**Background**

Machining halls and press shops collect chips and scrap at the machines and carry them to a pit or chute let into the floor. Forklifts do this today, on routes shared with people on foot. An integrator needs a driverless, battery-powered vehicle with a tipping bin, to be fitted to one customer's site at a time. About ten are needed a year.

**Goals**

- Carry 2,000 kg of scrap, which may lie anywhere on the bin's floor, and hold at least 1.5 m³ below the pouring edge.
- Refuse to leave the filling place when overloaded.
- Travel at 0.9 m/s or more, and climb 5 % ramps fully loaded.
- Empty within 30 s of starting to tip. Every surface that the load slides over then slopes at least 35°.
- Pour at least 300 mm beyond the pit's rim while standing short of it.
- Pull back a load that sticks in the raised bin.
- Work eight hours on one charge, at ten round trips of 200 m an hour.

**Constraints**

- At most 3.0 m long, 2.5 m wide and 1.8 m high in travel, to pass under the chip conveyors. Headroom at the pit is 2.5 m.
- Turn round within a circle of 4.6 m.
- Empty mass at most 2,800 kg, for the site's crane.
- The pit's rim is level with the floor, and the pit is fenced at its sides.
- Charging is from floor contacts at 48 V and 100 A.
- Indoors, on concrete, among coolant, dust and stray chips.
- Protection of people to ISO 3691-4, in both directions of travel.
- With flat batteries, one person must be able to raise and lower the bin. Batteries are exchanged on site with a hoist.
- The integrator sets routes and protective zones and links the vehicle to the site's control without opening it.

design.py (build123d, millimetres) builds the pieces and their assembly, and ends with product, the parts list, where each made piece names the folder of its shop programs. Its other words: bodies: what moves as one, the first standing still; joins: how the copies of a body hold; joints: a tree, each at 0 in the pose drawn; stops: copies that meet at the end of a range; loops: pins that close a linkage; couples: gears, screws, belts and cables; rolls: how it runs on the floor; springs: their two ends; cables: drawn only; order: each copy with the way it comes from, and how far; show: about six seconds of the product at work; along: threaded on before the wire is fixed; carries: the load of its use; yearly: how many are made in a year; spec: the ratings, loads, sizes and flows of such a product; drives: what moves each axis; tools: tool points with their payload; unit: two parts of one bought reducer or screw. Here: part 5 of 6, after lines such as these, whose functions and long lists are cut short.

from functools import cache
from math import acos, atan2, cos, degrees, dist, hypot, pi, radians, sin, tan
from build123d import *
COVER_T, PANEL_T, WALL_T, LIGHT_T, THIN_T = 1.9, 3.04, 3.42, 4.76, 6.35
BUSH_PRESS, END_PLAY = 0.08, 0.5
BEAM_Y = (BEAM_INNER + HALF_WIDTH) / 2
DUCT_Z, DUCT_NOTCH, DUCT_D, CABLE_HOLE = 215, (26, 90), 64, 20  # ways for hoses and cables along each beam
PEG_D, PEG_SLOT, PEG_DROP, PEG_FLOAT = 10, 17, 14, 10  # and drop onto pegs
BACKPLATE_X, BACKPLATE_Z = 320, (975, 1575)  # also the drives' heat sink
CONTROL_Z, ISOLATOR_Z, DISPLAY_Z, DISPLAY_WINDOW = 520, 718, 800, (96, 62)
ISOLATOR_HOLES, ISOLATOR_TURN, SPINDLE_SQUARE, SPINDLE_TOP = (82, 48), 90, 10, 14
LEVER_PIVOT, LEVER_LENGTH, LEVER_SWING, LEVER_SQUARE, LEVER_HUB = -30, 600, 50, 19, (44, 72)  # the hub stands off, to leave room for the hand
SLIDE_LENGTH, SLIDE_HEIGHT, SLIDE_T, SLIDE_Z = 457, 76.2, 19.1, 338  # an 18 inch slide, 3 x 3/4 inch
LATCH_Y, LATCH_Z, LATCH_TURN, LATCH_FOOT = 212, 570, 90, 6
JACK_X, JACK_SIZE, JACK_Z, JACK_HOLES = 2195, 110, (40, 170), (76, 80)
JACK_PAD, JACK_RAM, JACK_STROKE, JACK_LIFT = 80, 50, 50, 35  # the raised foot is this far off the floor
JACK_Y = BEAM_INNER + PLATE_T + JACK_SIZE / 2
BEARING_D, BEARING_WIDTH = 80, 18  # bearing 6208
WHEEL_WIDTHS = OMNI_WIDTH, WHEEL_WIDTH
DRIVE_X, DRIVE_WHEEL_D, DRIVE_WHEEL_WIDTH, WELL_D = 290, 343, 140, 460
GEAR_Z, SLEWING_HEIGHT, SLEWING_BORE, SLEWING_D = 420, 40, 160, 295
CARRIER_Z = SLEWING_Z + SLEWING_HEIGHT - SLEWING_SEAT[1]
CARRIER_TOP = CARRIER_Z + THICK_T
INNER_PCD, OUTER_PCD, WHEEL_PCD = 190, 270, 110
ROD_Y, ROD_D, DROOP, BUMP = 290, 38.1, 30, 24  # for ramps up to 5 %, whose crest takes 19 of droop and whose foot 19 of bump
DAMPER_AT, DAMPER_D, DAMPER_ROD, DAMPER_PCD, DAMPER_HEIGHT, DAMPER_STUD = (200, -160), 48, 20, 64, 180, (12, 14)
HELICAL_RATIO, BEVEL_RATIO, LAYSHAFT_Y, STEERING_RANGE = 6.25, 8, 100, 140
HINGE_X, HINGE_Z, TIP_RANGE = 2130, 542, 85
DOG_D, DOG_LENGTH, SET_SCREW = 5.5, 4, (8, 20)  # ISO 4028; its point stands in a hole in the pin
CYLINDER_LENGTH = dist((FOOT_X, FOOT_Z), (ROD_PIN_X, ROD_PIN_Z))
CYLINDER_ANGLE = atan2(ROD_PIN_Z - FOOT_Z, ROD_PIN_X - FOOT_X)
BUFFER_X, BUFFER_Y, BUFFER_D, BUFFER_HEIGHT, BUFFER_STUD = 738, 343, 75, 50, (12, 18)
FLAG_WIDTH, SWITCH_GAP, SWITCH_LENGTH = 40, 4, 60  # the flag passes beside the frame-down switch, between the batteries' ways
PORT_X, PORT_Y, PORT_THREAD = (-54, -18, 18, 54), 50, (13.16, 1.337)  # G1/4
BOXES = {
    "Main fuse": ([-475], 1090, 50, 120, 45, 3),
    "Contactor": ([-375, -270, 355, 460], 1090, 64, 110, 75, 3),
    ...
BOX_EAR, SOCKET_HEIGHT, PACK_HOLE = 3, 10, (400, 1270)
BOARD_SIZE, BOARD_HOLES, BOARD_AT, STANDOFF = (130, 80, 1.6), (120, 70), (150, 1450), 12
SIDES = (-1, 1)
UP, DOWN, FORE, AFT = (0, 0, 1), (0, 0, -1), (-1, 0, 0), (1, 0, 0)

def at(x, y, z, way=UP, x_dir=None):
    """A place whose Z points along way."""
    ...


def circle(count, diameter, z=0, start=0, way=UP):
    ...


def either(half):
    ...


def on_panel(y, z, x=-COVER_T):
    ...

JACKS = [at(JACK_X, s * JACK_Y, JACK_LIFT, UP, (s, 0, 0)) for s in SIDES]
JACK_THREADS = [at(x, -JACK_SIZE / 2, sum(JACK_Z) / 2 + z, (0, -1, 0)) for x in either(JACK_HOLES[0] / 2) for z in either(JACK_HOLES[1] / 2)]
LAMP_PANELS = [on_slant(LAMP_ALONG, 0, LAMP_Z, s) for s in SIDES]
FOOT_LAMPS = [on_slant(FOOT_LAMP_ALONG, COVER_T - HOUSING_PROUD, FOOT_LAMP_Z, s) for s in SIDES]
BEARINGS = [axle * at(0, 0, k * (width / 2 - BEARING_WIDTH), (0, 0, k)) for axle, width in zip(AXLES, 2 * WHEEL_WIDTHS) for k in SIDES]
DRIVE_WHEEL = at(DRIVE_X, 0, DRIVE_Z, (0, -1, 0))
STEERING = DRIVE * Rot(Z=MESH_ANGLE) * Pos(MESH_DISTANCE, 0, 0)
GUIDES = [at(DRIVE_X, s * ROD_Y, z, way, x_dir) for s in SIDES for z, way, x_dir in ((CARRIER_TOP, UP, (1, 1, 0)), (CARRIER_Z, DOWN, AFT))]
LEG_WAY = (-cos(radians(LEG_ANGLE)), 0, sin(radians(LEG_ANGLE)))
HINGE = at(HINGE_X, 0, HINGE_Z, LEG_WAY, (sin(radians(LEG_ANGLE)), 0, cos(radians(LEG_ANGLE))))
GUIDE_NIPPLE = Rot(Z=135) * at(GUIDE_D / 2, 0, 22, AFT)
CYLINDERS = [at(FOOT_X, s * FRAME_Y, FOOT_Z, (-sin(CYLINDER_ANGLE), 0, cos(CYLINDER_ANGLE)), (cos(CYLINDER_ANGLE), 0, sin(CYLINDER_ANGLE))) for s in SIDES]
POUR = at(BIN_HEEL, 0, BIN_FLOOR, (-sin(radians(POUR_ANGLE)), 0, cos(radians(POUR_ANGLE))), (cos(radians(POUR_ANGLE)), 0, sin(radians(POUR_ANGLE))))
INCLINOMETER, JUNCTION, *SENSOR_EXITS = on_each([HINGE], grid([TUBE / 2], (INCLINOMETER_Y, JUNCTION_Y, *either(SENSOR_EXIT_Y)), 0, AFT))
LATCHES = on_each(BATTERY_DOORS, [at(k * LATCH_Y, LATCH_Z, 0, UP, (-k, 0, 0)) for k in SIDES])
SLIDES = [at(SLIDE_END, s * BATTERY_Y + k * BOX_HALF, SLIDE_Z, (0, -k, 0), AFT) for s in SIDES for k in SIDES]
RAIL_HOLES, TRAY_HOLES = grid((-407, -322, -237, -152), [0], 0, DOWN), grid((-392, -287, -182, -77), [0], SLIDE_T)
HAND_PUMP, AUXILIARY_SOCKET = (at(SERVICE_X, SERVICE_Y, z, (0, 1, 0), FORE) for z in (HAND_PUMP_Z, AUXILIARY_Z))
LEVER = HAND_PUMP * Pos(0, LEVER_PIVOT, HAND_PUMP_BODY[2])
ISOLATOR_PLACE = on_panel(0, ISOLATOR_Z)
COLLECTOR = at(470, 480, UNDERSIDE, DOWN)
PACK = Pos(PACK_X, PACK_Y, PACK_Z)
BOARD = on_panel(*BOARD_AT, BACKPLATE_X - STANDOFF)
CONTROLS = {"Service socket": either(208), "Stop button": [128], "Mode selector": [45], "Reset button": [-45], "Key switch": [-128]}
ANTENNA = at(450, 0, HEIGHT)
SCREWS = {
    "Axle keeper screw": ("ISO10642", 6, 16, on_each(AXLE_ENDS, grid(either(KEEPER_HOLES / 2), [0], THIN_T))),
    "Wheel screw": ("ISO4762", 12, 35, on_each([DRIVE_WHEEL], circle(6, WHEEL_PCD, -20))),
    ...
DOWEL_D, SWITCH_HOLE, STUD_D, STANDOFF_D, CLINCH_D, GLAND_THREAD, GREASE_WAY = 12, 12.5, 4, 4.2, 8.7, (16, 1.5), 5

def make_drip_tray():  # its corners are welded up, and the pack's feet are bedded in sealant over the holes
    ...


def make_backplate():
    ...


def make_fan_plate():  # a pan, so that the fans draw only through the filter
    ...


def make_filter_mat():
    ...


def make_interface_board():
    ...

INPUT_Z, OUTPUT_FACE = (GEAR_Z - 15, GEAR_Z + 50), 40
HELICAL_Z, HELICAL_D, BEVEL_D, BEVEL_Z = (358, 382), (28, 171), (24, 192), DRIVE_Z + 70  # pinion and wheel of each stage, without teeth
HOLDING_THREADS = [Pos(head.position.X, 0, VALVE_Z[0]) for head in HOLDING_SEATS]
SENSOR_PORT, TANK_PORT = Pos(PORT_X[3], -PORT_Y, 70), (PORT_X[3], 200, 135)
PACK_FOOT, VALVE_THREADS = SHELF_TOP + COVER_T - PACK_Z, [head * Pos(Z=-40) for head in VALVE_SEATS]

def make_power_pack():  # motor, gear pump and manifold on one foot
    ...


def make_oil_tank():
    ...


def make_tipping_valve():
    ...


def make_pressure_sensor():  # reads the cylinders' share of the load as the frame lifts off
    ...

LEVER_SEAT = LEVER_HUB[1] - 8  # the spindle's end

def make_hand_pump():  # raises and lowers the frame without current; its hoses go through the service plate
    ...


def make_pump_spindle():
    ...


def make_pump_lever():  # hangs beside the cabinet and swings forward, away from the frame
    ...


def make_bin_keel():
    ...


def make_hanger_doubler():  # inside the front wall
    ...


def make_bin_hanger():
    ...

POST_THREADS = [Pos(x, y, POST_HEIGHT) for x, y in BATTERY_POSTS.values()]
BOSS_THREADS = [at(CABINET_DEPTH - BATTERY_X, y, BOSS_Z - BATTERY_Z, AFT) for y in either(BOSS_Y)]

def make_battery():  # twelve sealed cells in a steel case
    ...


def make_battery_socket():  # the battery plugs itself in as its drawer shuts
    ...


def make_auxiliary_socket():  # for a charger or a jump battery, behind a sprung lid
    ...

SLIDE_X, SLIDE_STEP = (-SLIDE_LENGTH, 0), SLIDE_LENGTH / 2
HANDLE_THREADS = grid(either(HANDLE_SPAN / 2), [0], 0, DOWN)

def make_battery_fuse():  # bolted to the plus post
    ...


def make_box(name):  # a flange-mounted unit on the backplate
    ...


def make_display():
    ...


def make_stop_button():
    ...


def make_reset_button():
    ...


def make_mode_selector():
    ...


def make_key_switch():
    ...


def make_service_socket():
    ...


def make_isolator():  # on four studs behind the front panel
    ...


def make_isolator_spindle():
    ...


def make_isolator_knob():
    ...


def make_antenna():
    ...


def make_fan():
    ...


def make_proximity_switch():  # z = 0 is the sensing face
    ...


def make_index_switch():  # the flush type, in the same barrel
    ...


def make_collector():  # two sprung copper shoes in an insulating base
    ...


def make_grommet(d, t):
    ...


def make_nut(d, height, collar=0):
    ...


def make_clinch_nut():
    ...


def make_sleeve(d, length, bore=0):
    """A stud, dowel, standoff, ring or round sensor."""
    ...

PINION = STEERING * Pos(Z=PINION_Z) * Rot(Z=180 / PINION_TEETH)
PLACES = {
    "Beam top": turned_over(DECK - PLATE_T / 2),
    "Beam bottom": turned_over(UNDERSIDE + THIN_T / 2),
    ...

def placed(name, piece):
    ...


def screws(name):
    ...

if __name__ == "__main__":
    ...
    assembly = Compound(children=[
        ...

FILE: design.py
        *placed("Bin keel", make_bin_keel()),  # Bin keel
        Location() * make_hanger_doubler(),  # Hanger doubler-1
        *placed("Bin hanger", make_bin_hanger()),  # Bin hanger
        *placed("Bin nut", make_nut(16, 14.8, 4.8)),  # Bin nut
        Location() * make_drip_tray(),  # Drip tray-1
        PACK * make_power_pack(),  # Power pack-1
        PACK * make_oil_tank(),  # Oil tank-1
        PACK * make_tipping_valve(),  # Tipping valve-1
        PACK * SENSOR_PORT * make_pressure_sensor(),  # Pressure sensor-1
        HAND_PUMP * make_hand_pump(),  # Hand pump-1
        LEVER * make_pump_spindle(),  # Pump spindle-1
        LEVER * make_pump_lever(),  # Pump lever-1
        *placed("Battery", make_battery()),  # Battery
        *placed("Battery fuse", make_battery_fuse()),  # Battery fuse
        *placed("Battery socket", make_battery_socket()),  # Battery socket
        AUXILIARY_SOCKET * make_auxiliary_socket(),  # Auxiliary socket-1
        COLLECTOR * make_collector(),  # Collector-1
        Location() * make_backplate(),  # Backplate-1
        at(BACKPLATE_X, *PACK_HOLE, AFT) * make_grommet(DUCT_D, THIN_T),  # Backplate grommet-1
        BOARD * make_interface_board(),  # Interface board-1
        *placed("Standoff", make_sleeve(STANDOFF_D, STANDOFF, 3)),  # Standoff
        Location() * make_fan_plate(),  # Fan plate-1
        *placed("Fan", make_fan()),  # Fan
        Location() * make_filter_mat(),  # Filter mat-1
        on_panel(0, DISPLAY_Z, COVER_T) * make_display(),  # Display-1
        ISOLATOR_PLACE * make_isolator(),  # Isolator-1
        ISOLATOR_PLACE * make_isolator_spindle(),  # Isolator spindle-1
        ISOLATOR_PLACE * make_isolator_knob(),  # Isolator knob-1
        *placed("Stop button", make_stop_button()),  # Stop button
        *placed("Cabinet stop button", make_stop_button()),  # Cabinet stop button
        *placed("Reset button", make_reset_button()),  # Reset button
        *placed("Mode selector", make_mode_selector()),  # Mode selector
        *placed("Key switch", make_key_switch()),  # Key switch
        *placed("Service socket", make_service_socket()),  # Service socket
        ANTENNA * make_antenna(),  # Antenna-1
        *placed("Index switch", make_index_switch()),  # Index switch
        *placed("Proximity switch", make_proximity_switch()),  # Proximity switch
        *placed("Switch nut", make_nut(12, 6)),  # Switch nut
        *placed("Panel nut", make_nut(22, 4)),  # Panel nut
        *placed("Stop nut", make_nut(22, 4)),  # Stop nut
        *placed("Lamp stud", make_sleeve(STUD_D, 16)),  # Lamp stud
        *placed("Short stud", make_sleeve(STUD_D, 12)),  # Short stud
        *placed("Stud nut", make_nut(4, 3.2, 1.8)),  # Stud nut
        *placed("Control nut", make_nut(4, 3.2, 1.8)),  # Control nut
        *placed("Fan nut", make_nut(4, 3.2, 1.8)),  # Fan nut
        *placed("Clinch nut", make_clinch_nut()),  # Clinch nut
        *placed("Main fuse", make_box("Main fuse")),  # Main fuse
        *placed("Contactor", make_box("Contactor")),  # Contactor
        *placed("Traction inverter", make_box("Traction inverter")),  # Traction inverter
        *placed("Steering drive", make_box("Steering drive")),  # Steering drive
        *placed("Steering fuse", make_box("Steering fuse")),  # Steering fuse
        *placed("Busbar", make_box("Busbar")),  # Busbar
        *placed("Computer", make_box("Computer")),  # Computer
        *placed("Safety controller", make_box("Safety controller")),  # Safety controller
        *placed("Battery guard", make_box("Battery guard")),  # Battery guard
        *placed("Converter", make_box("Converter")),  # Converter
        *placed("Brake relay", make_box("Brake relay")),  # Brake relay
        *placed("Precharge relay", make_box("Precharge relay")),  # Precharge relay
        *placed("Sounder", make_box("Sounder")),  # Sounder
        *placed("Radio", make_box("Radio")),  # Radio
        *screws("Axle keeper screw"),  # Axle keeper screw
        *screws("Wheel screw"),  # Wheel screw
        *screws("Inner ring screw"),  # Inner ring screw
        *screws("Outer ring screw"),  # Outer ring screw
        *screws("Index screw"),  # Index screw
        *screws("Motor screw"),  # Motor screw
        *screws("Steering screw"),  # Steering screw
        *screws("Pinion screw"),  # Pinion screw
        *screws("Upper guide screw"),  # Upper guide screw
        *screws("Lower guide screw"),  # Lower guide screw
        *screws("Damper screw"),  # Damper screw
        *screws("Rod foot screw"),  # Rod foot screw
        *screws("Rod head screw"),  # Rod head screw
        *screws("Spring cap screw"),  # Spring cap screw
        *screws("Shelf screw"),  # Shelf screw
        *screws("Pack screw"),  # Pack screw
        *screws("Valve screw"),  # Valve screw
        *screws("Holding valve screw"),  # Holding valve screw
        *screws("Backplate screw"),  # Backplate screw
        *screws("Box screw"),  # Box screw
        *screws("Board screw"),  # Board screw
        *screws("Fan screw"),  # Fan screw
        *screws("Fan plate screw"),  # Fan plate screw
        *screws("Battery screw"),  # Battery screw
        *screws("Rail screw"),  # Rail screw
        *screws("Tray screw"),  # Tray screw
        *screws("Pad screw"),  # Pad screw
        *screws("Shoe screw"),  # Shoe screw
        *screws("Latch screw"),  # Latch screw
        *screws("Handle screw"),  # Handle screw
        *screws("Socket screw"),  # Socket screw
        *screws("Hand pump screw"),  # Hand pump screw
        *screws("Lever screw"),  # Lever screw
        *screws("Auxiliary screw"),  # Auxiliary screw
        *screws("Jack screw"),  # Jack screw
        *screws("Stop box screw"),  # Stop box screw
        *screws("Knob screw"),  # Knob screw
        *screws("Fuse screw"),  # Fuse screw
        *screws("Collector screw"),  # Collector screw
        *screws("Bracket screw"),  # Bracket screw
        *screws("Scanner screw"),  # Scanner screw
        *screws("Toe screw"),  # Toe screw
        *screws("Skirt screw"),  # Skirt screw
        *screws("Sill screw"),  # Sill screw
        *screws("Control screw"),  # Control screw
        *screws("Shoulder foot screw"),  # Shoulder foot screw
        *screws("Cover peg"),  # Cover peg
        *screws("Side rear screw"),  # Side rear screw
        *screws("Side top screw"),  # Side top screw
        *screws("Brow screw"),  # Brow screw
        *screws("Roof screw"),  # Roof screw
        *screws("Service door screw"),  # Service door screw
        *screws("End cap screw"),  # End cap screw
        *screws("Bumper screw"),  # Bumper screw
        *screws("Block screw"),  # Block screw
        *screws("Post screw"),  # Post screw
        *screws("Foot screw"),  # Foot screw
        *screws("Prop screw"),  # Prop screw
        *screws("Inclinometer screw"),  # Inclinometer screw
        *screws("Junction screw"),  # Junction screw
        *screws("Lip edge screw"),  # Lip edge screw
        *screws("Hanger screw"),  # Hanger screw
        *screws("Bin bolt"),  # Bin bolt
        *screws("Keel bolt"),  # Keel bolt
    ])

# The product


def every(*names):
    """All copies of these pieces."""
    return [f"{name}-{k + 1}" for name in names for k in range(len(PLACES.get(name, [0])))]


def share(name, k, of=2):
    """The k-th of equal shares of a piece's copies: 0 is the left side, 1 the right."""
    size = len(PLACES[name]) // of
    return every(name)[k * size : (k + 1) * size]


def made(material, finish, names):
    return {name: {"folder": name.lower().replace(" ", "_"), "material": material, "finish": finish} for name in names.split(", ")}


def bought(label, finish, grams, threads=(), **more):
    return {"bought": label, "finish": finish, "grams": grams, **({"threads": list(threads)} if threads else {}), **more}


def thread(d, pitch, place, length, male=False):
    return {"male": male, "d": d, "pitch": pitch, "from": point(place), "to": point(place * Pos(Z=-length))}


def point(place):
    return [round(v, 3) for v in place.position]


def way(place, sign=1):
    return [round(sign * v, 6) for v in Plane(place).z_dir]


BLACK, RED = "#353638 paint", "#d8141c paint"
S355, S235, DC01, STAINLESS = "structural steel S355", "mild steel S235", "steel DC01", "stainless steel 304"
CYLINDER = "double-acting hydraulic cylinder 70/40 x 575, 160 bar, end-cushioned, maintenance-free spherical eyes 30"
TRACTION_MOTOR = "induction motor 48 V 3.5 kW 2800 rpm with 24 V 20 N m spring brake, hand release and two-channel safety encoder"
DRIVE_GEARBOX = "helical-bevel wheel gearbox 50:1, 1200 N m, oil-filled"
STEERING_MOTOR = "servo motor 48 V 750 W with planetary gearbox 50:1, brake and two-channel absolute safety encoder"
SLEWING_RING = "sealed four-point slewing bearing 160 x 295 x 40"
SCANNER = "safety laser scanner 275 degrees, 24 V 7 W, switched fields, fixed lead with M12 plug"
POWER_PACK = "hydraulic power pack 48 V 3 kW, 11 L/min, relief 80 bar raising and 140 bar lowering, with filled 15 L tank"
ISOLATOR = "rotary battery isolator switch 48 V 250 A, detented on and off, rear flange"
OMNI_WHEEL = "heavy-duty omni wheel 254 x 292, 1500 kg, four rows of 75 Shore D polyurethane rollers 72 x 80 on needle bearings and 17 pins"
HINGE_BEARING = "sealed spherical plain bearing GE 50 ES-2RS 50 x 75 x 35"
SLIDE = "telescopic ball slide 457 x 76 x 19, full extension, locks shut and open, 270 kg a pair"
JACK = "linear actuator (screw jack) with gear motor 24 V 60 W, stroke 50, self-locking, holds 25 kN, with limit and floor-contact switches and an 8 mm hex socket for a hand crank"
HAND_PUMP_UNIT = "double-acting hydraulic hand pump 25 cm3 a double stroke, relief 140 bar, with leak-free raise-off-lower selector"
DAMPER_UNIT = "lockable hydraulic damper, stroke 80, with blocking valve 24 V 12 W, shut without current, holds 12 kN"
LATCH = "steel cam turn latch, draws 2 mm, holds 1.5 kN, detented shut and open, for a hex key"
STOP_BUTTON = "emergency stop button 22 mm, latching, two channels, 24 V"
STOP_STATION = "emergency stop station, latching, two channels, with amber flashing lamp 24 V 2 W and a through socket"
PANEL_THREAD = [thread(22, 1, Location(), 16, True)]

PIECES = {
    **made(S355, BLACK, "Beam top, Beam bottom, Beam outer plate, Beam inner plate, Diaphragm, Beam end plate, Foot pad, Post pad"),
    **made(S355, BLACK, "Deck, Floor, Front plate, Bulkhead, Roof frame, Rest bracket, Buffer seat, Spring cap, Axle keeper, Shelf, Carrier plate, Bin hanger"),
    **made(S235, BLACK, "Nose left, Nose right, Corner gusset, Bay wall left, Bay wall right, Front post left, Front post right, Scanner bracket, Droop stop, Bump stop"),
    **made(S235, BLACK, "Rear post left, Rear post right, Battery wall left, Battery wall right, Switch bracket, Service plate"),
    **made(S235, BLACK, "Hose conduit, Cable conduit"),
    **made("PTFE", "white plastic", "Deck pad, Tray shoe"),
    **made(DC01, BLACK, "Roof, Side panel left, Side panel right, Battery door, Battery tray, Service door"),
    **made(DC01, RED, "Hood, Front panel, Skirt, Shoulder left, Shoulder right, Shoulder top left, Shoulder top right"),
    **made(STAINLESS, "stainless steel", "Control plate, Lamp panel, End cap, Scanner shelf, Toe plate, Scanner guard, Light housing left, Light housing right"),
    **made(STAINLESS, BLACK, "Guard collar"),
    **made(STAINLESS, "polished stainless steel", "Brow, Bin front, Bin knuckle, Bin floor, Bin chute, Bin side, Lip strip, Bin rim, Bin keel, Hanger doubler"),
    **made(STAINLESS, "polished stainless steel", "Cross rim, Lip rim, Front rib, Chute rib"),
    **made(STAINLESS, "polished stainless steel", "Front corner left, Front corner right, Floor corner left, Floor corner right, Chute corner left, Chute corner right"),
    **made(S355, RED, "Arm left, Arm right, Front tube, Leg, Leg cap, Torsion tube, Hinge collar, Arm outer lug, Arm inner lug, Hanger lug, Keel lug, Switch flag"),
    **made(S355, "zinc steel", "Post base, Post web, Post rib, Rear post rib, Bearing block, Foot base, Foot outer lug, Foot inner lug, Hinge shim, Pinion washer"),
    **made(S235, "zinc steel", "Bearing spacer, Side spacer, Long spacer, Short spacer"),
    **made("alloy steel 42CrMo4", "blackened steel", "Axle, Foot pin, Rod pin, Steering gear, Steering pinion"),
    **made(S355, RED, "Hinge stub"),
    **made(S235, RED, "Frame prop"),
    **made("steel C45", "blackened steel", "Guide housing"),
    **made("hardened shaft steel", "steel", "Guide rod"),
    **made("phosphor bronze", "phosphor bronze", "Guide bush"),
    **made("spring steel", "#2456a6 paint", "Suspension spring"),
    **made("galvanised steel DX51D", "zinc steel", "Fan plate"),
    **made("aluminium 5052-H32", "aluminium", "Backplate"),
    **made(STAINLESS, "stainless steel", "Drip tray, Slide shim"),
    **made("felt", "#c9c9cc felt", "Filter mat"),
    **made("rubber EPDM", "black rubber", "Post fender"),
    **made("FR4", "green", "Interface board"),
    "Omni wheel": bought(OMNI_WHEEL, "aluminium", 11500, material="aluminium 7075-T6"),
    "Omni roller": bought(OMNI_WHEEL, "#b9793a plastic", 700, material="TPU"),
    "Load wheel": bought("load wheel 254 x 140, 2800 kg, polyurethane on cast iron", BLACK, 15000, material="cast iron"),
    "Load tyre": bought("load wheel 254 x 140, 2800 kg, polyurethane on cast iron", "#b9793a plastic", 2700, material="TPU"),
    "Drive wheel": bought("drive wheel 343 x 140, 2500 kg, polyurethane on cast iron", BLACK, 19000, material="cast iron"),
    "Drive tyre": bought("drive wheel 343 x 140, 2500 kg, polyurethane on cast iron", "#b9793a plastic", 4600, material="TPU"),
    "Bearing inner ring": bought("sealed ball bearing 6208-2RS 40 x 80 x 18", "steel", 150),
    "Bearing outer ring": bought("sealed ball bearing 6208-2RS 40 x 80 x 18", "steel", 220),
    "Hinge inner ring": bought(HINGE_BEARING, "steel", 300),
    "Hinge outer ring": bought(HINGE_BEARING, "steel", 260),
    "Slewing inner ring": bought(SLEWING_RING, "steel", 5200),
    "Slewing outer ring": bought(SLEWING_RING, "steel", 7300, [thread(10, 1.5, place, 35) for place in circle(8, OUTER_PCD, SLEWING_HEIGHT, 22.5)]),
    "Bump buffer": bought("cellular polyurethane ring buffer 50 x 39 x 25 with a bonded steel face", "#d9c27a plastic", 25, material="foam"),
    "Damper": bought(DAMPER_UNIT, BLACK, 1700, material="structural steel S355"),
    "Damper rod": bought(DAMPER_UNIT, "chrome", 900, [thread(12, 1.75, Location(), DAMPER_STUD[1], True)], material="steel C45"),
    "Steering motor": bought(STEERING_MOTOR, BLACK, 9500),
    "Steering shaft": bought(STEERING_MOTOR, "steel", 550, [thread(10, 1.5, at(0, 0, 1, DOWN), 28)]),
    "Key": bought("parallel key DIN 6885 B 8 x 7 x 50", "steel", 22),
    "Drive gearbox": bought(DRIVE_GEARBOX, "#5d6670 paint", 46000, [thread(10, 1.5, place, 21) for place in circle(8, INNER_PCD, GEAR_Z)],
        material="ductile iron"),
    "Gearbox input": bought(DRIVE_GEARBOX, "steel", 1400),
    "Motor coupling": bought("flexible jaw coupling hub with rubber-faced jaws, bore 28 with keyway, 60 N m, 0.4 radial offset", "black rubber", 600,
        material="aluminium 6061-T6"),
    "Gearbox layshaft": bought(DRIVE_GEARBOX, "steel", 3500),
    "Gearbox output": bought(DRIVE_GEARBOX, "steel", 8500, [thread(12, 1.75, place, 20) for place in circle(6, WHEEL_PCD, -OUTPUT_FACE)]),
    "Traction motor": bought(TRACTION_MOTOR, "aluminium", 22000),
    "Traction rotor": bought(TRACTION_MOTOR, "steel", 11000),
    "Traction brake": bought(TRACTION_MOTOR, "blackened steel", 4200),
    "Traction encoder": bought(TRACTION_MOTOR, "black plastic", 250),
    "Cylinder barrel": bought(CYLINDER, BLACK, 13000, [thread(6, 1, place, 11) for place in HOLDING_THREADS], material="structural steel S355"),
    "Cylinder rod": bought(CYLINDER, "chrome", 8500, material="alloy steel 42CrMo4"),
    "Foot eye ball": bought(CYLINDER, "steel", 330),
    "Rod eye ball": bought(CYLINDER, "steel", 250),
    "Cylinder valve": bought("twin load-holding valve G1/4 for closed-centre spools, 160 bar, pilot 10:1, flange-mounted, with pipe to the head port", "zinc steel", 1600),
    "Power pack": bought(POWER_PACK, "#5d6670 paint", 24000, [*[thread(5, 0.8, place, 13) for place in VALVE_THREADS], thread(*PORT_THREAD, SENSOR_PORT, 15)]),
    "Pressure sensor": bought("pressure sensor 0 to 160 bar, G1/4, 24 V", "stainless steel", 80, [thread(*PORT_THREAD, Location(), 12, True)]),
    "Hand pump": bought(HAND_PUMP_UNIT, BLACK, 3200),
    "Pump spindle": bought(HAND_PUMP_UNIT, "zinc steel", 450, [thread(8, 1.25, Pos(Z=LEVER_SEAT - END_PLAY), 19.5)]),
    "Pump lever": bought("tubular pump lever 600 with grip, for a 19 square", BLACK, 1400, material="structural steel S355"),
    "Jack": bought(JACK, "#5d6670 paint", 6000, [thread(12, 1.75, place, 20) for place in JACK_THREADS], material="ductile iron"),
    "Jack foot": bought(JACK, "zinc steel", 2400, material="steel C45"),
    "Oil tank": bought(POWER_PACK, "white plastic", 14000),
    "Tipping valve": bought("solenoid valve 4/3, closed centre (all ports shut when off), ISO 4401 size 03, 24 V 29 W", "#2456a6 paint", 2200),
    "Buffer": bought("rubber buffer 75 x 50 with M12 stud", "black rubber", 380, [thread(12, 1.75, Location(), BUFFER_STUD[1], True)]),
    "Beam grommet": bought("rubber grommet 64 x 9.5", "black rubber", 14, material="rubber"),
    "Deck grommet": bought("rubber grommet 50 x 16", "black rubber", 16, material="rubber"),
    "Nose grommet": bought("rubber grommet 32 x 3.5", "black rubber", 4, material="rubber"),
    "Bracket grommet": bought("rubber grommet 32 x 12.5", "black rubber", 8, material="rubber"),
    "Switch grommet": bought("rubber grommet 32 x 6.5", "black rubber", 5, material="rubber"),
    "Rib grommet": bought("rubber grommet 32 x 12.5", "black rubber", 8, material="rubber"),
    "Tube grommet": bought("rubber grommet 20 x 6.5", "black rubber", 3, material="rubber"),
    "Backplate grommet": bought("rubber grommet 64 x 6.5", "black rubber", 11, material="rubber"),
    "Battery": bought("sealed AGM traction battery 24 V 240 Ah in steel case, with lifting eyes and finger-safe blind-mate plug", "#2f6b3c paint", 195000,
        [*[thread(10, 1.5, place, 16) for place in POST_THREADS], *[thread(10, 1.5, place, 20) for place in BOSS_THREADS]]),
    "Battery socket": bought("floating blind-mate battery socket, two poles, 250 A, 150 V", "#8b9096 plastic", 350),
    "Auxiliary socket": bought("flange-mounted battery socket with sprung lid, two poles, finger-safe, 160 A, 80 V", "#55575a plastic", 450),
    "Drawer latch": bought(LATCH, "blackened steel", 100),
    "Latch lug": bought(LATCH, "blackened steel", 190),

    "Slide rail": bought(SLIDE, "zinc steel", 1250, [thread(6, 1, place, 6.4) for place in RAIL_HOLES]),
    "Slide runner": bought(SLIDE, "zinc steel", 900),
    "Slide bar": bought(SLIDE, "zinc steel", 900, [thread(6, 1, place, 9.5) for place in TRAY_HOLES]),
    "Drawer handle": bought("bow handle 160 x 14, M6", "aluminium", 90, [thread(6, 1, place, 13) for place in HANDLE_THREADS]),
    "Battery fuse": bought("insulated terminal fuse 250 A, 58 V, for an M10 post", "red plastic", 120),
    "Collector": bought("charging collector, two poles, 48 V 100 A", "copper", 900),
    "Main fuse": bought("fuse holder with 200 A main fuse and 16 A control fuse, 80 V", "black plastic", 350),
    "Steering fuse": bought("fuse holder with 40 A fuse, 80 V", "black plastic", 120),
    "Contactor": bought("contactor 48 V 200 A, coil 24 V with suppressor and mirror contact", "black plastic", 700),
    "Traction inverter": bought("traction inverter 48 V 350 A with safe torque off", "#2456a6 paint", 2800),
    "Steering drive": bought("servo drive 48 V 60 A with brake output and safe torque off", "black plastic", 1100),
    "Busbar": bought("insulated busbar 250 A, six studs", "copper", 500),
    "Computer": bought("navigation computer and vehicle controller 24 V 40 W", "aluminium", 1900),
    "Safety controller": bought("safety controller with input, encoder and relay modules 24 V 15 W", "#e8c11c plastic", 1600),
    "Battery guard": bought("low-voltage cut-out 48 V 30 A, opens under 44 V, with remote on-off input", "black plastic", 250),
    "Converter": bought("DC/DC converter 48 V to 24 V 500 W with fused outputs", "aluminium", 1100),
    "Brake relay": bought("safe brake relay 24 V 6 A, two force-guided contacts with read-back, varistor across the load", "#e8c11c plastic", 300),
    "Precharge relay": bought("precharge relay 48 V with 10 ohm 100 W resistor and 10 A fuse, coil 24 V", "aluminium", 350),
    "Sounder": bought("warning sounder 24 V 3 W, 105 dB", "black plastic", 150),
    "Stop box": bought(STOP_STATION, "#e8c11c plastic", 220),
    "Rear stop button": bought(STOP_STATION, "red plastic", 20),
    "Rear lamp": bought(STOP_STATION, "#f29a1d plastic", 20),
    "Radio": bought("WLAN client 24 V 5 W", "#8b9096 plastic", 300),
    "Antenna": bought("flat WLAN antenna, M22 stud", "black plastic", 120, [thread(22, 1, Location(), 14, True)]),
    "Fan": bought("fan 120 x 38, 24 V 6 W", "black plastic", 300),
    "Scanner": bought(SCANNER, "black plastic", 900, [thread(5, 0.8, place, 12) for place in circle(3, 60, 0, 0, DOWN)]),
    "Scanner band": bought(SCANNER, "#d4d5d7 plastic", 20),
    "Light bar": bought("LED light bar 24 V 4 W", "white plastic", 110),
    "Bumper": bought("safety contact bumper 356 x 182 x 70 with scanner window, trips within 10, overtravel 30, 24 V, two channels", "black rubber", 1700),
    "Lip edge": bought("safety contact edge 1260 on a 45 degree rail, trips within 8, overtravel 30, 24 V, two channels", "black rubber", 1500),
    "Load sensor": bought("knurled press-in shear force sensor 16 x 30 with amplifier, 24 V, CAN, fixed lead with M8 plug", "stainless steel", 60),
    "Frame junction": bought("sealed sensor junction box, five sockets, 24 V, CAN and two safety channels", "black plastic", 200),
    "Index switch": bought("inductive proximity switch M12 x 1, flush, 3 mm range, 24 V", "nickel", 40,
        [thread(12, 1, Pos(Z=SWITCH_LENGTH), SWITCH_LENGTH, True)]),
    "Proximity switch": bought("inductive proximity switch M12 x 1, 8 mm range, 24 V", "nickel", 40,
        [thread(12, 1, Pos(Z=SWITCH_LENGTH), SWITCH_LENGTH, True)]),
    "Inclinometer": bought("safety inclination sensor 0 to 360 degrees, two channels, 24 V, CAN", "black plastic", 180),
    "Display": bought("panel display 4.3 inch, 24 V 3 W", "white plastic", 220),
    "Isolator": bought(ISOLATOR, "black plastic", 560),
    "Isolator spindle": bought(ISOLATOR, "zinc steel", 80, [thread(4, 0.7, Pos(Z=SPINDLE_TOP), 14)]),
    "Isolator knob": bought("wing knob for a 10 square spindle", "#3a3b3d plastic", 40),
    **{name: bought(STOP_BUTTON, "red plastic", 60, PANEL_THREAD) for name in ("Stop button", "Cabinet stop button")},
    "Reset button": bought("push button 22 mm, 24 V", "chrome", 50, PANEL_THREAD),
    "Mode selector": bought("selector switch 22 mm, 24 V", "#55575a plastic", 45, PANEL_THREAD),
    "Key switch": bought("key switch 22 mm, 24 V", "black plastic", 60, PANEL_THREAD),
    "Service socket": bought("panel socket 22 mm with cap, for pendant or Ethernet", "#55575a plastic", 35, PANEL_THREAD),
    "Set screw": bought("dog-point set screw ISO 4028 M8 x 20", "blackened steel", 6, [thread(8, 1.25, Location(), SET_SCREW[1] - DOG_LENGTH, True)]),
    "Grease nipple": bought("grease nipple DIN 71412 A M6", "zinc steel", 3, [thread(6, 1, Location(), 6, True)]),
    **{name: bought("lock nut M22 x 1", "nickel", 8, [thread(22, 1, Pos(Z=4), 4)]) for name in ("Panel nut", "Stop nut")},
    **{name: {"bought": label} for name, label in {"Switch nut": "ISO4035 M12x1", "Bin nut": "ISO7040 M16", "Stud nut": "ISO10511 M4",
        "Control nut": "ISO10511 M4", "Fan nut": "ISO10511 M4", "Clinch nut": "CLINCH M6", "Gland": "GLAND M16", "Lamp stud": "STUD M4x16",
        "Short stud": "STUD M4x12", "Standoff": "STANDOFF M3x12", "Dowel": "ISO2338 12x24", "Block dowel": "ISO2338 12x24"}.items()},
    **{name: {"bought": f"{standard} M{d}x{length}"} for name, (standard, d, length, _) in SCREWS.items()},
}
PIECES["Axle keeper screw"]["finish"] = "blackened steel"

HANDS = "left", "right"
FRAME = "Arm left", "Arm right", "Front tube", "Leg", "Leg cap", "Torsion tube", "Hinge stub", "Hinge collar", "Arm outer lug", "Arm inner lug", "Hanger lug", "Keel lug", "Switch flag"
CORNERS = [f"{wall} corner {hand}" for hand in HANDS for wall in ("Front", "Floor", "Chute")]
BIN = (*CORNERS, "Bin front", "Bin knuckle", "Bin floor", "Bin chute", "Bin side", "Lip strip", "Bin rim", "Cross rim", "Lip rim", "Bin keel", "Front rib",
    "Chute rib", "Hanger doubler", "Bin hanger", "Hanger screw", "Bin bolt", "Keel bolt", "Bin nut", "Lip edge", "Lip edge screw")
FRAME_SENSORS = "Inclinometer", "Inclinometer screw", "Load sensor", "Tube grommet", "Frame junction", "Junction screw"
DRAWER = ("Battery tray", "Tray shoe", "Shoe screw", "Battery door", "Drawer handle", "Handle screw", "Slide bar", "Slide shim", "Tray screw", "Battery", "Battery screw",
    "Battery fuse", "Fuse screw")
LATCH_NAMES = [f"{hand} latch {k}" for hand in HANDS for k in (1, 2)]
RUNNERS = [f"{hand} runner {k}" for hand in HANDS for k in (1, 2)]
LOAD_WHEELS = {f"{end} {hand} wheel": [f"{wheel}-{k + 1}", *share(tread, k)] for k, hand in enumerate(HANDS)
    for end, wheel, tread in (("front", "Omni wheel", "Omni roller"), ("rear", "Load wheel", "Load tyre"))}

BODIES = {
    "chassis": ["Deck-1"],
    "carrier": every("Carrier plate", "Guide housing", "Guide bush", "Upper guide screw", "Lower guide screw", "Slewing outer ring",
        "Outer ring screw", "Steering motor", "Steering screw", "Bump buffer", "Damper", "Damper screw",
                     "Traction motor", "Traction brake", "Traction encoder", "Motor screw") + ["Index switch-1", *share("Switch nut", 0),
                         *every("Grease nipple")[:4]],
    "steering head": every("Slewing inner ring", "Inner ring screw", "Steering gear", "Index screw", "Drive gearbox"),
    "pinion": every("Steering pinion", "Steering shaft", "Key", "Pinion washer", "Pinion screw"),
    "drive wheel": every("Gearbox output", "Drive wheel", "Drive tyre", "Wheel screw"),
    "layshaft": every("Gearbox layshaft"),
    "rotor": every("Traction rotor", "Motor coupling", "Gearbox input"),
    **{name: copies + share("Bearing outer ring", k, 4) for k, (name, copies) in enumerate(LOAD_WHEELS.items())},
    "frame": every(*FRAME, *BIN, *FRAME_SENSORS, "Hinge shim", "Hinge inner ring", "Rod pin") + share("Set screw", 1),
    **{f"{hand} barrel": [f"Cylinder barrel-{k}", f"Foot eye ball-{k}", f"Cylinder valve-{k}", *share("Holding valve screw", k - 1)] for k, hand in enumerate(HANDS, 1)},
    **{f"{hand} rod": [f"Cylinder rod-{k}", f"Rod eye ball-{k}"] for k, hand in enumerate(HANDS, 1)},
    **{f"{hand} jack": share("Jack foot", k) for k, hand in enumerate(HANDS)},
    **{name: [copy] for name, copy in zip(RUNNERS, every("Slide runner"))},
    **{f"{hand} drawer": [copy for name in DRAWER for copy in share(name, k)] for k, hand in enumerate(HANDS)},
    "isolator": every("Isolator spindle", "Isolator knob", "Knob screw"),
    **{name: [copy] for name, copy in zip(LATCH_NAMES, every("Latch lug"))},
    "pump lever": every("Pump spindle", "Pump lever", "Lever screw"),
}


def joined(kind, copy, *others):
    return [[copy, other, kind] for other in others]


def clinch_nuts(k):
    """The nut in the shoulder, and those in the side panel."""
    shoulder, *side = every("Clinch nut")[4 * k : 4 * k + 4]
    return [shoulder], [*side, f"Clinch nut-{9 + k}"]


def side_joins(k):
    """The joins that the left side (k = 0) and the right side (k = 1) have alike."""
    own, hand = lambda name: f"{name}-{k + 1}", lambda name: f"{name} {HANDS[k]}-1"
    sides = own("Beam outer plate"), own("Beam inner plate")
    return [
        # MAG fillet and corner seams
        *joined("weld", own("Beam top"), *sides, own("Foot pad"), own("Post pad"), own("Beam end plate"), *share("Diaphragm", k), hand("Nose"),
            hand("Rear post"), "Bulkhead-1"),
        *[join for side in sides for join in joined("weld", side, own("Beam bottom"), own("Beam end plate"), *share("Diaphragm", k))],
        *joined("weld", own("Beam inner plate"), "Deck-1", "Floor-1", "Bulkhead-1", own("Hose conduit")),
        *joined("weld", own("Beam outer plate"), own("Cable conduit")),
        *joined("weld", hand("Nose"), own("Beam bottom"), own("Corner gusset")),
        *joined("weld", hand("Front post"), "Deck-1", "Roof frame-1"),
        *joined("weld", hand("Bay wall"), "Deck-1", "Bulkhead-1"),
        *joined("weld", hand("Battery wall"), hand("Bay wall"), "Deck-1", own("Beam top"), "Bulkhead-1"),
        *joined("weld", own("Battery tray"), own("Battery door")),
        *joined("weld", "Bulkhead-1", hand("Rear post"), own("Rest bracket")),
        *joined("weld", own("Rest bracket"), own("Buffer seat")),
        *joined("weld", "Deck-1", own("Droop stop")),
        *joined("weld", own("Spring cap"), own("Bump stop")),
        *joined("weld", own("Post base"), own("Post web"), own("Post rib"), own("Rear post rib")),
        *joined("weld", own("Post web"), own("Post rib"), own("Rear post rib")),
        *joined("glue", own("Rear post rib"), own("Post fender")),
        # Each pair of cylinder lugs is welded with a mandrel of 30.15 through both bores
        *joined("weld", own("Foot base"), own("Foot outer lug"), own("Foot inner lug")),
        *joined("weld", own("Leg"), hand("Arm"), own("Leg cap"), own("Hinge stub"), own("Hinge collar"), "Torsion tube-1", own("Arm outer lug"),
            own("Arm inner lug")),
        *joined("weld", hand("Arm"), "Front tube-1", own("Arm outer lug"), own("Arm inner lug")),
        # TIG seams, dressed
        *joined("weld", hand("Shoulder"), hand("Shoulder top")),
        *joined("weld", own("Toe plate"), own("Scanner guard"), hand("Light housing")),
        *joined("weld", own("Scanner guard"), own("Guard collar")),
        *joined("weld", own("End cap"), own("Scanner shelf")),
        *joined("weld", own("Bin side"), hand("Front corner"), hand("Floor corner"), hand("Chute corner"), own("Lip strip"), own("Bin rim")),
        *joined("weld", hand("Front corner"), "Bin front-1", "Bin knuckle-1"),
        *joined("weld", hand("Floor corner"), "Bin floor-1", "Bin knuckle-1", hand("Front corner"), hand("Chute corner")),
        *joined("weld", hand("Chute corner"), "Bin chute-1"),
        *joined("press", own("Bearing block"), own("Hinge outer ring")),
        *joined("press", own("Hinge stub"), own("Load sensor")),
        *joined("press", own("Post web"), *share("Block dowel", k)),
        # The dowel holes are reamed through post and beam together, once the frame swings freely
        *joined("press", own("Post base"), *share("Dowel", k)),
        # Studs, standoffs and these nuts are self-clinching: the sheet flows into an undercut under the press
        *joined("press", hand("Shoulder"), *clinch_nuts(k)[0]),
        *joined("press", hand("Side panel"), *clinch_nuts(k)[1]),
        *joined("press", own("Lamp panel"), *share("Lamp stud", k)),
        *joined("press", hand("Light housing"), *share("Short stud", k, 6)),
    ]


JOINS = [
    *side_joins(0),
    *side_joins(1),
    *joined("weld", "Bulkhead-1", "Deck-1", "Floor-1", "Roof frame-1", "Switch bracket-1"),
    *joined("weld", "Front plate-1", "Deck-1", "Floor-1"),
    *joined("weld", "Service plate-1", "Bulkhead-1", "Rear post right-1"),
    # The bin's lugs are tacked on with the bin bolted to them, so that all five bolts line up
    *joined("weld", "Front tube-1", *every("Hanger lug"), "Switch flag-1"),
    *joined("weld", "Torsion tube-1", *every("Keel lug")),
    *joined("weld", "Bin front-1", "Bin knuckle-1", "Hanger doubler-1", "Cross rim-1", *every("Front rib")),
    *joined("weld", "Hanger doubler-1", *every("Front rib")),
    *joined("weld", "Bin floor-1", "Bin knuckle-1", "Bin chute-1", *every("Bin keel", "Front rib", "Chute rib")),
    *joined("weld", "Bin chute-1", "Lip rim-1", *every("Bin keel", "Chute rib")),
    *[[housing, bush, "press"] for housing, bush in zip(every("Guide housing"), every("Guide bush"))],
    *[join for k, copies in enumerate(LOAD_WHEELS.values()) for join in joined("press", copies[0], *share("Bearing outer ring", k, 4))],
    *joined("glue", "Hood-1", "Filter mat-1"),  # on self-adhesive hook tape, so that it peels off for changing
    *joined("press", "Backplate-1", *every("Standoff")),
    *joined("press", "Front panel-1", *every("Short stud")[4:]),
]


def drawer_stages(k):
    """Once both latches are open, each slide's middle member runs out by half the travel, and the drawer by as much again on them."""
    runners, slides = RUNNERS[2 * k : 2 * k + 2], SLIDES[2 * k : 2 * k + 2]
    after = lambda stages: {"tip": TIP_RANGE, **dict.fromkeys(LATCH_NAMES[2 * k : 2 * k + 2], LATCH_TURN), **dict.fromkeys(stages, SLIDE_STEP)}
    rails, middles, bars = (share(f"Slide {member}", k) for member in ("rail", "runner", "bar"))
    return [
        *[(runners[j], "chassis", slides[j], after(runners[:j]), [middles[j], rails[j]]) for j in (0, 1)],
        (f"{HANDS[k]} drawer", runners[0], slides[0], after(runners), [bars[0], middles[0]]),
    ]


# The battery drawers open under the raised bin, which stands past centre, so that its own weight keeps it up
DRAWER_STAGES = [*drawer_stages(0), *drawer_stages(1)]
ACROSS = [0, 1, 0]
CYLINDER_WAY = [cos(CYLINDER_ANGLE), 0, sin(CYLINDER_ANGLE)]
JOINTS = [
    {"name": "suspension", "type": "slide", "on": "chassis", "moves": "carrier", "at": [DRIVE_X, ROD_Y, CARRIER_Z], "axis": UP,
        "range": [-DROOP, BUMP]},
    {"name": "steering", "type": "hinge", "on": "carrier", "moves": "steering head", "at": [DRIVE_X, 0, CARRIER_Z - SLEWING_HEIGHT / 2], "axis": UP,
        "range": either(STEERING_RANGE)},
    {"name": "pinion", "type": "hinge", "on": "carrier", "moves": "pinion", "at": point(STEERING * Pos(Z=CARRIER_TOP)), "axis": UP},
    {"name": "traction", "type": "hinge", "on": "steering head", "moves": "drive wheel", "at": point(DRIVE_WHEEL), "axis": ACROSS},
    {"name": "layshaft", "type": "hinge", "on": "steering head", "moves": "layshaft", "at": [DRIVE_X, LAYSHAFT_Y, HELICAL_Z[0]], "axis": UP},
    {"name": "rotor", "type": "hinge", "on": "steering head", "moves": "rotor", "at": [DRIVE_X, 0, GEAR_Z], "axis": UP},
    *[{"name": name, "type": "hinge", "on": "chassis", "moves": name, "at": point(bearing * Pos(Z=BEARING_WIDTH / 2)), "axis": ACROSS}
        for name, bearing in zip(LOAD_WHEELS, BEARINGS[::2])],
    # The controller ends the lift; 3 degrees further on, the pistons run into their cushions
    {"name": "tip", "type": "hinge", "on": "chassis", "moves": "frame", "at": point(HINGE), "axis": ACROSS, "range": [0, TIP_RANGE]},
    *[{"name": f"{hand} foot", "type": "hinge", "on": "chassis", "moves": f"{hand} barrel", "at": point(foot), "axis": ACROSS} for hand,
        foot in zip(HANDS, CYLINDERS)],
    *[{"name": f"{hand} stroke", "type": "slide", "on": f"{hand} barrel", "moves": f"{hand} rod", "at": point(foot * Pos(X=CYLINDER_LENGTH - 70)),
        "axis": CYLINDER_WAY} for hand, foot in zip(HANDS, CYLINDERS)],
    # A jack stops when its foot is on the floor; the rest of its stroke is for hollows
    *[{"name": f"{hand} jack", "type": "slide", "on": "chassis", "moves": f"{hand} jack", "at": point(jack * Pos(Z=JACK_Z[0] + 25)), "axis": DOWN,
        "range": [0, JACK_STROKE]} for hand, jack in zip(HANDS, JACKS)],
    *[{"name": name, "type": "slide", "on": on, "moves": name, "at": point(slide * Pos(-SLIDE_STEP, 0, SLIDE_T / 2)), "axis": AFT, "range": [0, SLIDE_STEP],
        "after": after, "holds_by": pair} for name, on, slide, after, pair in DRAWER_STAGES],
    *[{"name": name, "type": "hinge", "on": "chassis", "moves": name, "at": point(latch * Pos(Z=15)), "axis": AFT, "range": [0, LATCH_TURN],
        "holds_by": [f"Drawer latch-{k}", f"Latch lug-{k}"]} for k, (name, latch) in enumerate(zip(LATCH_NAMES, LATCHES), 1)],
    {"name": "isolator", "type": "hinge", "on": "chassis", "moves": "isolator", "at": point(ISOLATOR_PLACE * Pos(Z=-15)), "axis": FORE,
        "range": [0, ISOLATOR_TURN], "holds_by": ["Isolator-1", "Isolator spindle-1"]},
    {"name": "pump lever", "type": "hinge", "on": "chassis", "moves": "pump lever", "at": point(LEVER * Pos(Z=-8)), "axis": ACROSS, "range": [0, LEVER_SWING],
        "holds_by": "hand"},
]


# Order of assembly


def put(copies, direction=UP, travel=60, **more):
    return {"put": [copies] if isinstance(copies, str) else list(copies), "from": list(direction), "travel": travel, **more}


def steer_in(copies, *moves):
    return {"put": [copies] if isinstance(copies, str) else list(copies), "path": [list(move) for move in moves]}


def each_way(name, copies=None, sign=1, travel=None):
    """Steps that put copies in along their own Z, one step for each direction."""
    steps = {}
    for copy, place in zip(every(name), PLACES[name]):
        if copies is None or copy in copies:
            steps.setdefault(tuple(way(place, sign)), []).append(copy)
    return [put(copies, direction, travel or (SCREWS[name][2] + 2 if name in SCREWS else 30)) for direction, copies in steps.items()]


def group(name, *steps):
    return {"group": name, "steps": list(steps)}


def beam_steps(k):
    own, out = lambda name: f"{name}-{k + 1}", (0, SIDES[k], 0)
    return [
        group(f"{HANDS[k]} beam", {"put": [own("Beam top")]}, put([own("Foot pad"), own("Post pad")], DOWN), put(own("Beam outer plate"), out),
            put(own("Beam inner plate"), (0, -SIDES[k], 0)), put([own("Hose conduit"), own("Cable conduit")], DOWN, 220),
              put([*share("Diaphragm", k), own("Beam end plate")], DOWN, 260), put(own("Beam bottom"), DOWN)),
        put(f"@{HANDS[k]} beam", out, 250),
    ]


def wheel_steps(k):
    """The wheel comes from below, with its middle spacer inside, and the axle through it; the outer spacers then slide over the axle's ends."""
    name, side = list(LOAD_WHEELS)[k], SIDES[k // 2]
    outside, between = (("Short spacer", "Long spacer"), ("Side spacer", "Bearing spacer"))[k % 2]
    rings = list(zip(share("Bearing inner ring", k, 4), share("Bearing outer ring", k, 4)))
    return [
        group(name, {"put": LOAD_WHEELS[name]}, put(rings[0], (0, -side, 0), 30), put(share(between, k // 2), (0, side, 0), WHEEL_WIDTHS[k % 2]),
            put(rings[1], (0, side, 0), 30)),
        put(f"@{name}", DOWN, 260),
        put(f"Axle-{k + 1}", (0, side, 0), 400),
        *each_way(outside, share(outside, k // 2), travel=130),
    ]


def corner_steps(k):
    own, inward = lambda name: f"{name}-{k + 1}", way(FOOT_LAMPS[k], -1)
    return [
        group(f"{HANDS[k]} light housing", {"put": [f"Light housing {HANDS[k]}-1"]}, put(share("Short stud", k, 6), way(FOOT_LAMPS[k]), 15)),
        group(f"{HANDS[k]} corner", {"put": [own("Toe plate")]}, put(own("Scanner guard")), put(own("Guard collar")), put(f"@{HANDS[k]} light housing"),
              put(f"Light bar-{5 + k}", inward, 20), put(every("Stud nut")[8 + 2 * k : 10 + 2 * k], inward, 15),
              put([own("Scanner"), own("Scanner band")], UP, 160), put(share("Scanner screw", k, 5), DOWN, 15)),
        put(f"@{HANDS[k]} corner", [-v for v in inward], 200),
    ]


def cover_steps(k):
    hand, out = HANDS[k], way(LAMP_PANELS[k])
    inward = [-v for v in out]
    return [
        group(f"{hand} shoulder", {"put": [f"Shoulder {hand}-1"]}, *each_way("Clinch nut", clinch_nuts(k)[0], travel=10), put(f"Shoulder top {hand}-1")),
        put(f"@{hand} shoulder", (0, SIDES[k], 0), 300),
        put(share("Shoulder foot screw", k), UP, 12),
        group(f"{hand} lamp", {"put": [f"Lamp panel-{k + 1}"]}, put(share("Lamp stud", k), out, 20)),
        group(f"{hand} side", {"put": [f"Side panel {hand}-1"]}, *each_way("Clinch nut", clinch_nuts(k)[1], travel=10),
              put(f"@{hand} lamp", out, 20), put(share("Light bar", k, 3), inward, 20), put(share("Stud nut", k, 5), inward, 15)),
        put(f"@{hand} side", (0, SIDES[k], 0), 300),
        put(share("Side rear screw", k), AFT, 110),
    ]


def post_steps(k):
    own, inward = lambda name: f"{name}-{k + 1}", (0, -SIDES[k], 0)
    return [
        group(f"{HANDS[k]} block", {"put": [own("Bearing block")]}, put([own("Hinge outer ring"), own("Hinge inner ring")], inward, 40),
            put(f"Grease nipple-{5 + k}", DOWN, 10)),
        group(f"{HANDS[k]} post", {"put": [own("Post base")]}, put(own("Post web")), put([own("Post rib"), own("Rear post rib")]), put(own("Gland"), UP, 12),
              put(share("Block dowel", k), inward, 20), put(f"@{HANDS[k]} block", inward), put(share("Block screw", k), inward),
              put([own("Stop box"), own("Rear stop button"), own("Rear lamp")], AFT), put(share("Stop box screw", k), AFT, 55),
              put(own("Rib grommet"), AFT, 20), put(own("Post fender"), AFT)),
    ]


def drawer_steps(k):
    """On the vehicle the battery is lowered into the open drawer last of all"""
    own = lambda name: f"{name}-{k + 1}"
    slides = zip(share("Slide rail", k), share("Slide runner", k), share("Slide bar", k))
    return [
        group(f"{HANDS[k]} drawer", {"put": [own("Battery tray")]}, put(own("Battery door"), AFT), put(share("Tray shoe", k), DOWN),
              *each_way("Shoe screw", share("Shoe screw", k)), put(own("Drawer handle"), AFT),
              put(share("Handle screw", k), FORE, 15), *each_way("Slide shim", share("Slide shim", k), -1), *[put(slide, (0, side, 0)) for slide, side in zip(slides, SIDES)],
              *each_way("Tray screw", share("Tray screw", k)), put(own("Battery"), UP, 680), put(share("Battery screw", k), AFT, 25),
              put(own("Battery fuse")), put(own("Fuse screw"), UP, 30)),
        put(f"@{HANDS[k]} drawer", AFT, 460),
    ]


def beam_end_steps(k):
    own = lambda name: f"{name}-{k + 1}"
    return [
        steer_in([own("Jack"), own("Jack foot")], (0, 0, 24), (0, SIDES[k] * (BEAM_Y - JACK_Y), 0), (200, 0, 0)),
        *each_way("Jack screw", share("Jack screw", k)),
        group(f"{HANDS[k]} end cap", {"put": [own("End cap")]}, put(own("Scanner shelf"), FORE), put([f"Scanner-{4 + k}", f"Scanner band-{4 + k}"], FORE, 120),
              put(share("Scanner screw", 3 + k, 5), DOWN, 15)),
        put(f"@{HANDS[k]} end cap", AFT, 140),
    ]


def cylinder_steps(k):
    own, out = lambda name: f"{name}-{k + 1}", (0, SIDES[k], 0)
    return [
        group(f"{HANDS[k]} foot", {"put": [own("Foot base")]}, put([own("Foot outer lug"), own("Foot inner lug")])),
        steer_in(f"@{HANDS[k]} foot", (0, 0, 10), (0, 300 * SIDES[k], 0)),
        put(share("Foot screw", k), UP, 47),
        group(f"{HANDS[k]} cylinder", {"put": [own("Cylinder barrel"), own("Cylinder rod"), own("Foot eye ball"), own("Rod eye ball")]},
            put(own("Cylinder valve"), way(CYLINDERS[k])), put(share("Holding valve screw", k), way(CYLINDERS[k]), 65)),
        steer_in(f"@{HANDS[k]} cylinder", (-140, 0, 3), (0, 300 * SIDES[k], 0)),
        put([own("Foot pin"), own("Rod pin")], out, 140),
        put(f"Set screw-{k + 1}", UP, 25),
        steer_in(f"Set screw-{k + 3}", (0, 0, -40), (0, -150 * SIDES[k], 0)),
    ]


def leg_steps(k):
    own, out = lambda name: f"{name}-{k + 1}", (0, SIDES[k], 0)
    return [group(f"{HANDS[k]} arm", {"put": [own("Leg")]}, put(own("Hinge stub"), out, 190), put(own("Hinge collar"), out),
        put(own("Leg cap"), [-v for v in LEG_WAY]),
                  put(f"Arm {HANDS[k]}-1", FORE), put([own("Arm outer lug"), own("Arm inner lug")], (-1, 0, -1)))]


def both(steps):
    return [*steps(0), *steps(1)]


OUT_FRONT, OFF_PEGS = (-750, 0, 0), ((0, 0, PEG_DROP), (-130, 0, 0))
ORDER = [
    # Chassis weldment
    {"put": ["Deck-1"]},
    put("Bulkhead-1", AFT), put("Front plate-1", FORE), put("Floor-1", DOWN),
    *both(beam_steps),
    put(["Nose left-1", "Nose right-1"], FORE, 150),
    *[put(f"Corner gusset-{k + 1}", (-0.6, 0.8 * s, 0)) for k, s in enumerate(SIDES)],
    put(every("Bay wall left", "Bay wall right"), FORE, 600),
    *[put(f"Battery wall {hand}-1", (0, side, 0), 420) for hand, side in zip(HANDS, SIDES)],
    put(every("Rear post left", "Rear post right"), FORE, 100), put("Service plate-1", (0, -1, 0)),
    put(every("Front post left", "Front post right"), FORE, 120),
    put("Roof frame-1"), put(every("Rest bracket"), AFT), put(every("Buffer seat")), put(every("Droop stop")), put("Switch bracket-1", AFT),
    # Running gear; the chassis is on stands 400 high, as it is whenever a wheel, the collector or a corner is changed
    put(every("Beam grommet", "Deck grommet"), UP, 25), *each_way("Nose grommet"),
    *[step for k in range(4) for step in wheel_steps(k)],
    *each_way("Axle keeper"), *each_way("Axle keeper screw"),
    put("Collector-1", DOWN), *each_way("Collector screw"),
    # Batteries
    steer_in(every("Deck pad"), (0, 0, 10), (480, 0, 0)), *each_way("Pad screw"),
    put(every("Battery socket"), AFT, 480), *each_way("Socket screw"), *both(drawer_steps), *each_way("Rail screw"),
    put(every("Drawer latch", "Latch lug"), AFT), *each_way("Latch screw"),
    # Drive unit
    *[group(f"guide {k}", {"put": [f"Guide housing-{k}"]}, put(f"Guide bush-{k}", way(guide)),
        put(f"Grease nipple-{k}", way(guide * GUIDE_NIPPLE), 10)) for k, guide in enumerate(GUIDES, 1)],
    group("steering drive", {"put": every("Steering motor", "Steering shaft")}, put("Key-1", way(PINION * Rot(Y=90)), 15),
        put("Steering pinion-1", DOWN, 80), put("Pinion washer-1", DOWN, 10), *each_way("Pinion screw")),
    group("carrier plate", {"put": ["Carrier plate-1"]}, put("Index switch-1"), put("Switch nut-1", UP, 70), put("Switch nut-2", DOWN, 40)),
    group(
        "drive unit",
        {"put": every("Drive gearbox", "Gearbox input", "Gearbox layshaft", "Gearbox output")},
        put(every("Drive wheel", "Drive tyre"), (0, -1, 0), 220), *each_way("Wheel screw"),
        put("Steering gear-1"), *each_way("Index screw"),
        put(every("Slewing inner ring", "Slewing outer ring")), *each_way("Inner ring screw"),
        put("@carrier plate"), *each_way("Outer ring screw"),
        put("Motor coupling-1", UP, 90), put(every("Traction motor", "Traction rotor", "Traction brake", "Traction encoder"), UP, 90), *each_way("Motor screw", travel=400),
        put(["@guide 1", "@guide 3"]), *each_way("Upper guide screw"), put(["@guide 2", "@guide 4"], DOWN), *each_way("Lower guide screw"),
        put("@steering drive", UP, 100), *each_way("Steering screw"),
    ),
    steer_in("@drive unit", (0, 0, 300), OUT_FRONT),
    steer_in(every("Guide rod"), (0, 0, 380), OUT_FRONT), *each_way("Rod foot screw"),
    steer_in(every("Damper", "Damper rod"), (0, 0, 640), OUT_FRONT), *each_way("Damper screw", travel=200),
    put(every("Bump buffer"), UP, 300), steer_in(every("Suspension spring"), (0, 0, 305), OUT_FRONT),
    *[group(f"spring cap {k}", {"put": [f"Spring cap-{k}"]}, put(f"Bump stop-{k}", DOWN)) for k in (1, 2)],
    steer_in(["@spring cap 1", "@spring cap 2"], (0, 0, 290), OUT_FRONT), *each_way("Rod head screw"),
    steer_in("Shelf-1", (0, 0, 30), OUT_FRONT), *each_way("Shelf screw"), *each_way("Spring cap screw"),
    # Hydraulics and electrics
    steer_in("Drip tray-1", (0, 0, 30), OUT_FRONT),
    group("power pack", {"put": every("Power pack", "Oil tank")}, put("Tipping valve-1"), *each_way("Valve screw", travel=70),
        put("Pressure sensor-1", UP, 15)),
    steer_in("@power pack", (0, 0, 30), OUT_FRONT), *each_way("Pack screw", travel=330),
    put(every("Hand pump", "Pump spindle", "Auxiliary socket"), ACROSS), *each_way("Hand pump screw", travel=70), *each_way("Auxiliary screw", travel=70),
    put(every("Cabinet stop button"), AFT), put(every("Stop nut"), FORE, 50),
    put("Switch grommet-1", AFT, 15), put("Proximity switch-1", (0, -1, 0)), put("Switch nut-3", ACROSS, 30), put("Switch nut-4", (0, -1, 0)),
    group(
        "backplate",
        {"put": ["Backplate-1"]}, put(every("Standoff"), AFT, 15), put("Backplate grommet-1", AFT, 15),
        put(every(*BOXES), FORE, 260), *each_way("Box screw"), put("Interface board-1", FORE, 30), *each_way("Board screw"),
    ),
    steer_in("@backplate", (0, 0, 12), OUT_FRONT), *each_way("Backplate screw"),
    put("Scanner bracket-1", AFT), *each_way("Bracket screw"), put("Bracket grommet-1", AFT, 20),
    put(["Scanner-3", "Scanner band-3"], AFT, 100), put(share("Scanner screw", 2, 5), DOWN, 15),
    *both(beam_end_steps), *each_way("End cap screw"), put(every("Bumper"), AFT), *each_way("Bumper screw"),
    # Covers
    *both(corner_steps), *each_way("Toe screw"),
    put("Skirt-1", FORE, 100), *each_way("Skirt screw"),
    *each_way("Cover peg"), *both(cover_steps), *each_way("Side top screw"), put("Pump lever-1", ACROSS), *each_way("Lever screw"),
    group("roof", {"put": ["Roof-1"]}, put("Antenna-1"), put(every("Panel nut")[-1], DOWN, 20)),
    put("@roof"), *each_way("Roof screw"),
    group(
        "front panel",
        {"put": ["Front panel-1"]}, put(every("Short stud")[4:], FORE, 15), put("Control plate-1", FORE), *each_way("Control screw"), *each_way("Control nut"),
        put("Display-1", AFT), put(share("Stud nut", 3, 5), AFT, 15), put(every(*CONTROLS), FORE), put(every("Panel nut")[:-1], AFT, 50),
        put(every("Isolator", "Isolator spindle"), AFT), put(share("Stud nut", 4, 5), AFT, 15), put("Isolator knob-1", FORE), *each_way("Knob screw"),
    ),
    steer_in("@front panel", *OFF_PEGS), *each_way("Sill screw"),
    group("fans", {"put": ["Fan plate-1"]}, put(every("Fan"), AFT), *each_way("Fan screw"), *each_way("Fan nut")),
    put("@fans", FORE, 120), *each_way("Fan plate screw"),
    group("hood", {"put": ["Hood-1"]}, put("Filter mat-1", AFT, 150)),
    steer_in("@hood", *OFF_PEGS), put("Brow-1"), *each_way("Brow screw"),  # the brow locks the hood on its pegs
    put("Service door-1", AFT, 200), *each_way("Service door screw"),
    put(every("Buffer")),
    # Tipping frame, posts and cylinders
    *both(leg_steps), *both(post_steps),
    group(
        "tipping frame",
        {"put": ["Torsion tube-1"]}, put("@left arm", (0, -1, 0)), put("@right arm", ACROSS), put("Front tube-1", FORE, 150),
        put(every("Hanger lug")), put("Switch flag-1", DOWN), put(every("Keel lug"), way(HINGE * Rot(Y=-90))),
        *each_way("Load sensor", travel=60), put(every("Inclinometer", "Frame junction", "Tube grommet"), way(INCLINOMETER)),
        *each_way("Inclinometer screw"), *each_way("Junction screw"),
        *each_way("Hinge shim", travel=50), put("@left post", (0, -1, 0), 180), put("@right post", ACROSS, 180),
    ),
    put("@tipping frame", UP, 400), put(every("Dowel"), UP, 26),
    put(every("Post screw")[1::2], UP, 360), *[steer_in(share("Post screw", k)[::2], (0, 0, 48), (0, -120 * side, 0)) for k, side in enumerate(SIDES)],
    *both(cylinder_steps),
    put(every("Frame prop")), *each_way("Prop screw"),
    # Bin
    group(
        "bin",
        {"put": ["Bin floor-1"]}, put("Bin chute-1", AFT), put("Bin knuckle-1", FORE), put("Bin front-1", FORE),
        *[put(copy, (0, SIDES[k // 3], 0)) for k, copy in enumerate(every(*CORNERS))], put("Bin side-1", (0, -1, 0)), put("Bin side-2", ACROSS),
        put(every("Bin keel"), DOWN), put("Lip strip-1", (0, -1, 0)), put("Lip strip-2", ACROSS), put("Hanger doubler-1", AFT),
        put(every("Front rib"), AFT, 100), put(every("Chute rib")), put([*every("Bin rim"), "Cross rim-1"]), put("Lip rim-1", way(POUR, -1)),
        put(every("Bin hanger"), FORE), *each_way("Hanger screw"), put("Lip edge-1", way(POUR, -1)), *each_way("Lip edge screw", travel=40),
    ),
    put("@bin", UP, 1000), *each_way("Bin bolt"), *each_way("Keel bolt"), *each_way("Bin nut", every("Bin nut")[:2]), put(every("Bin nut")[2:], ACROSS, 30),
]
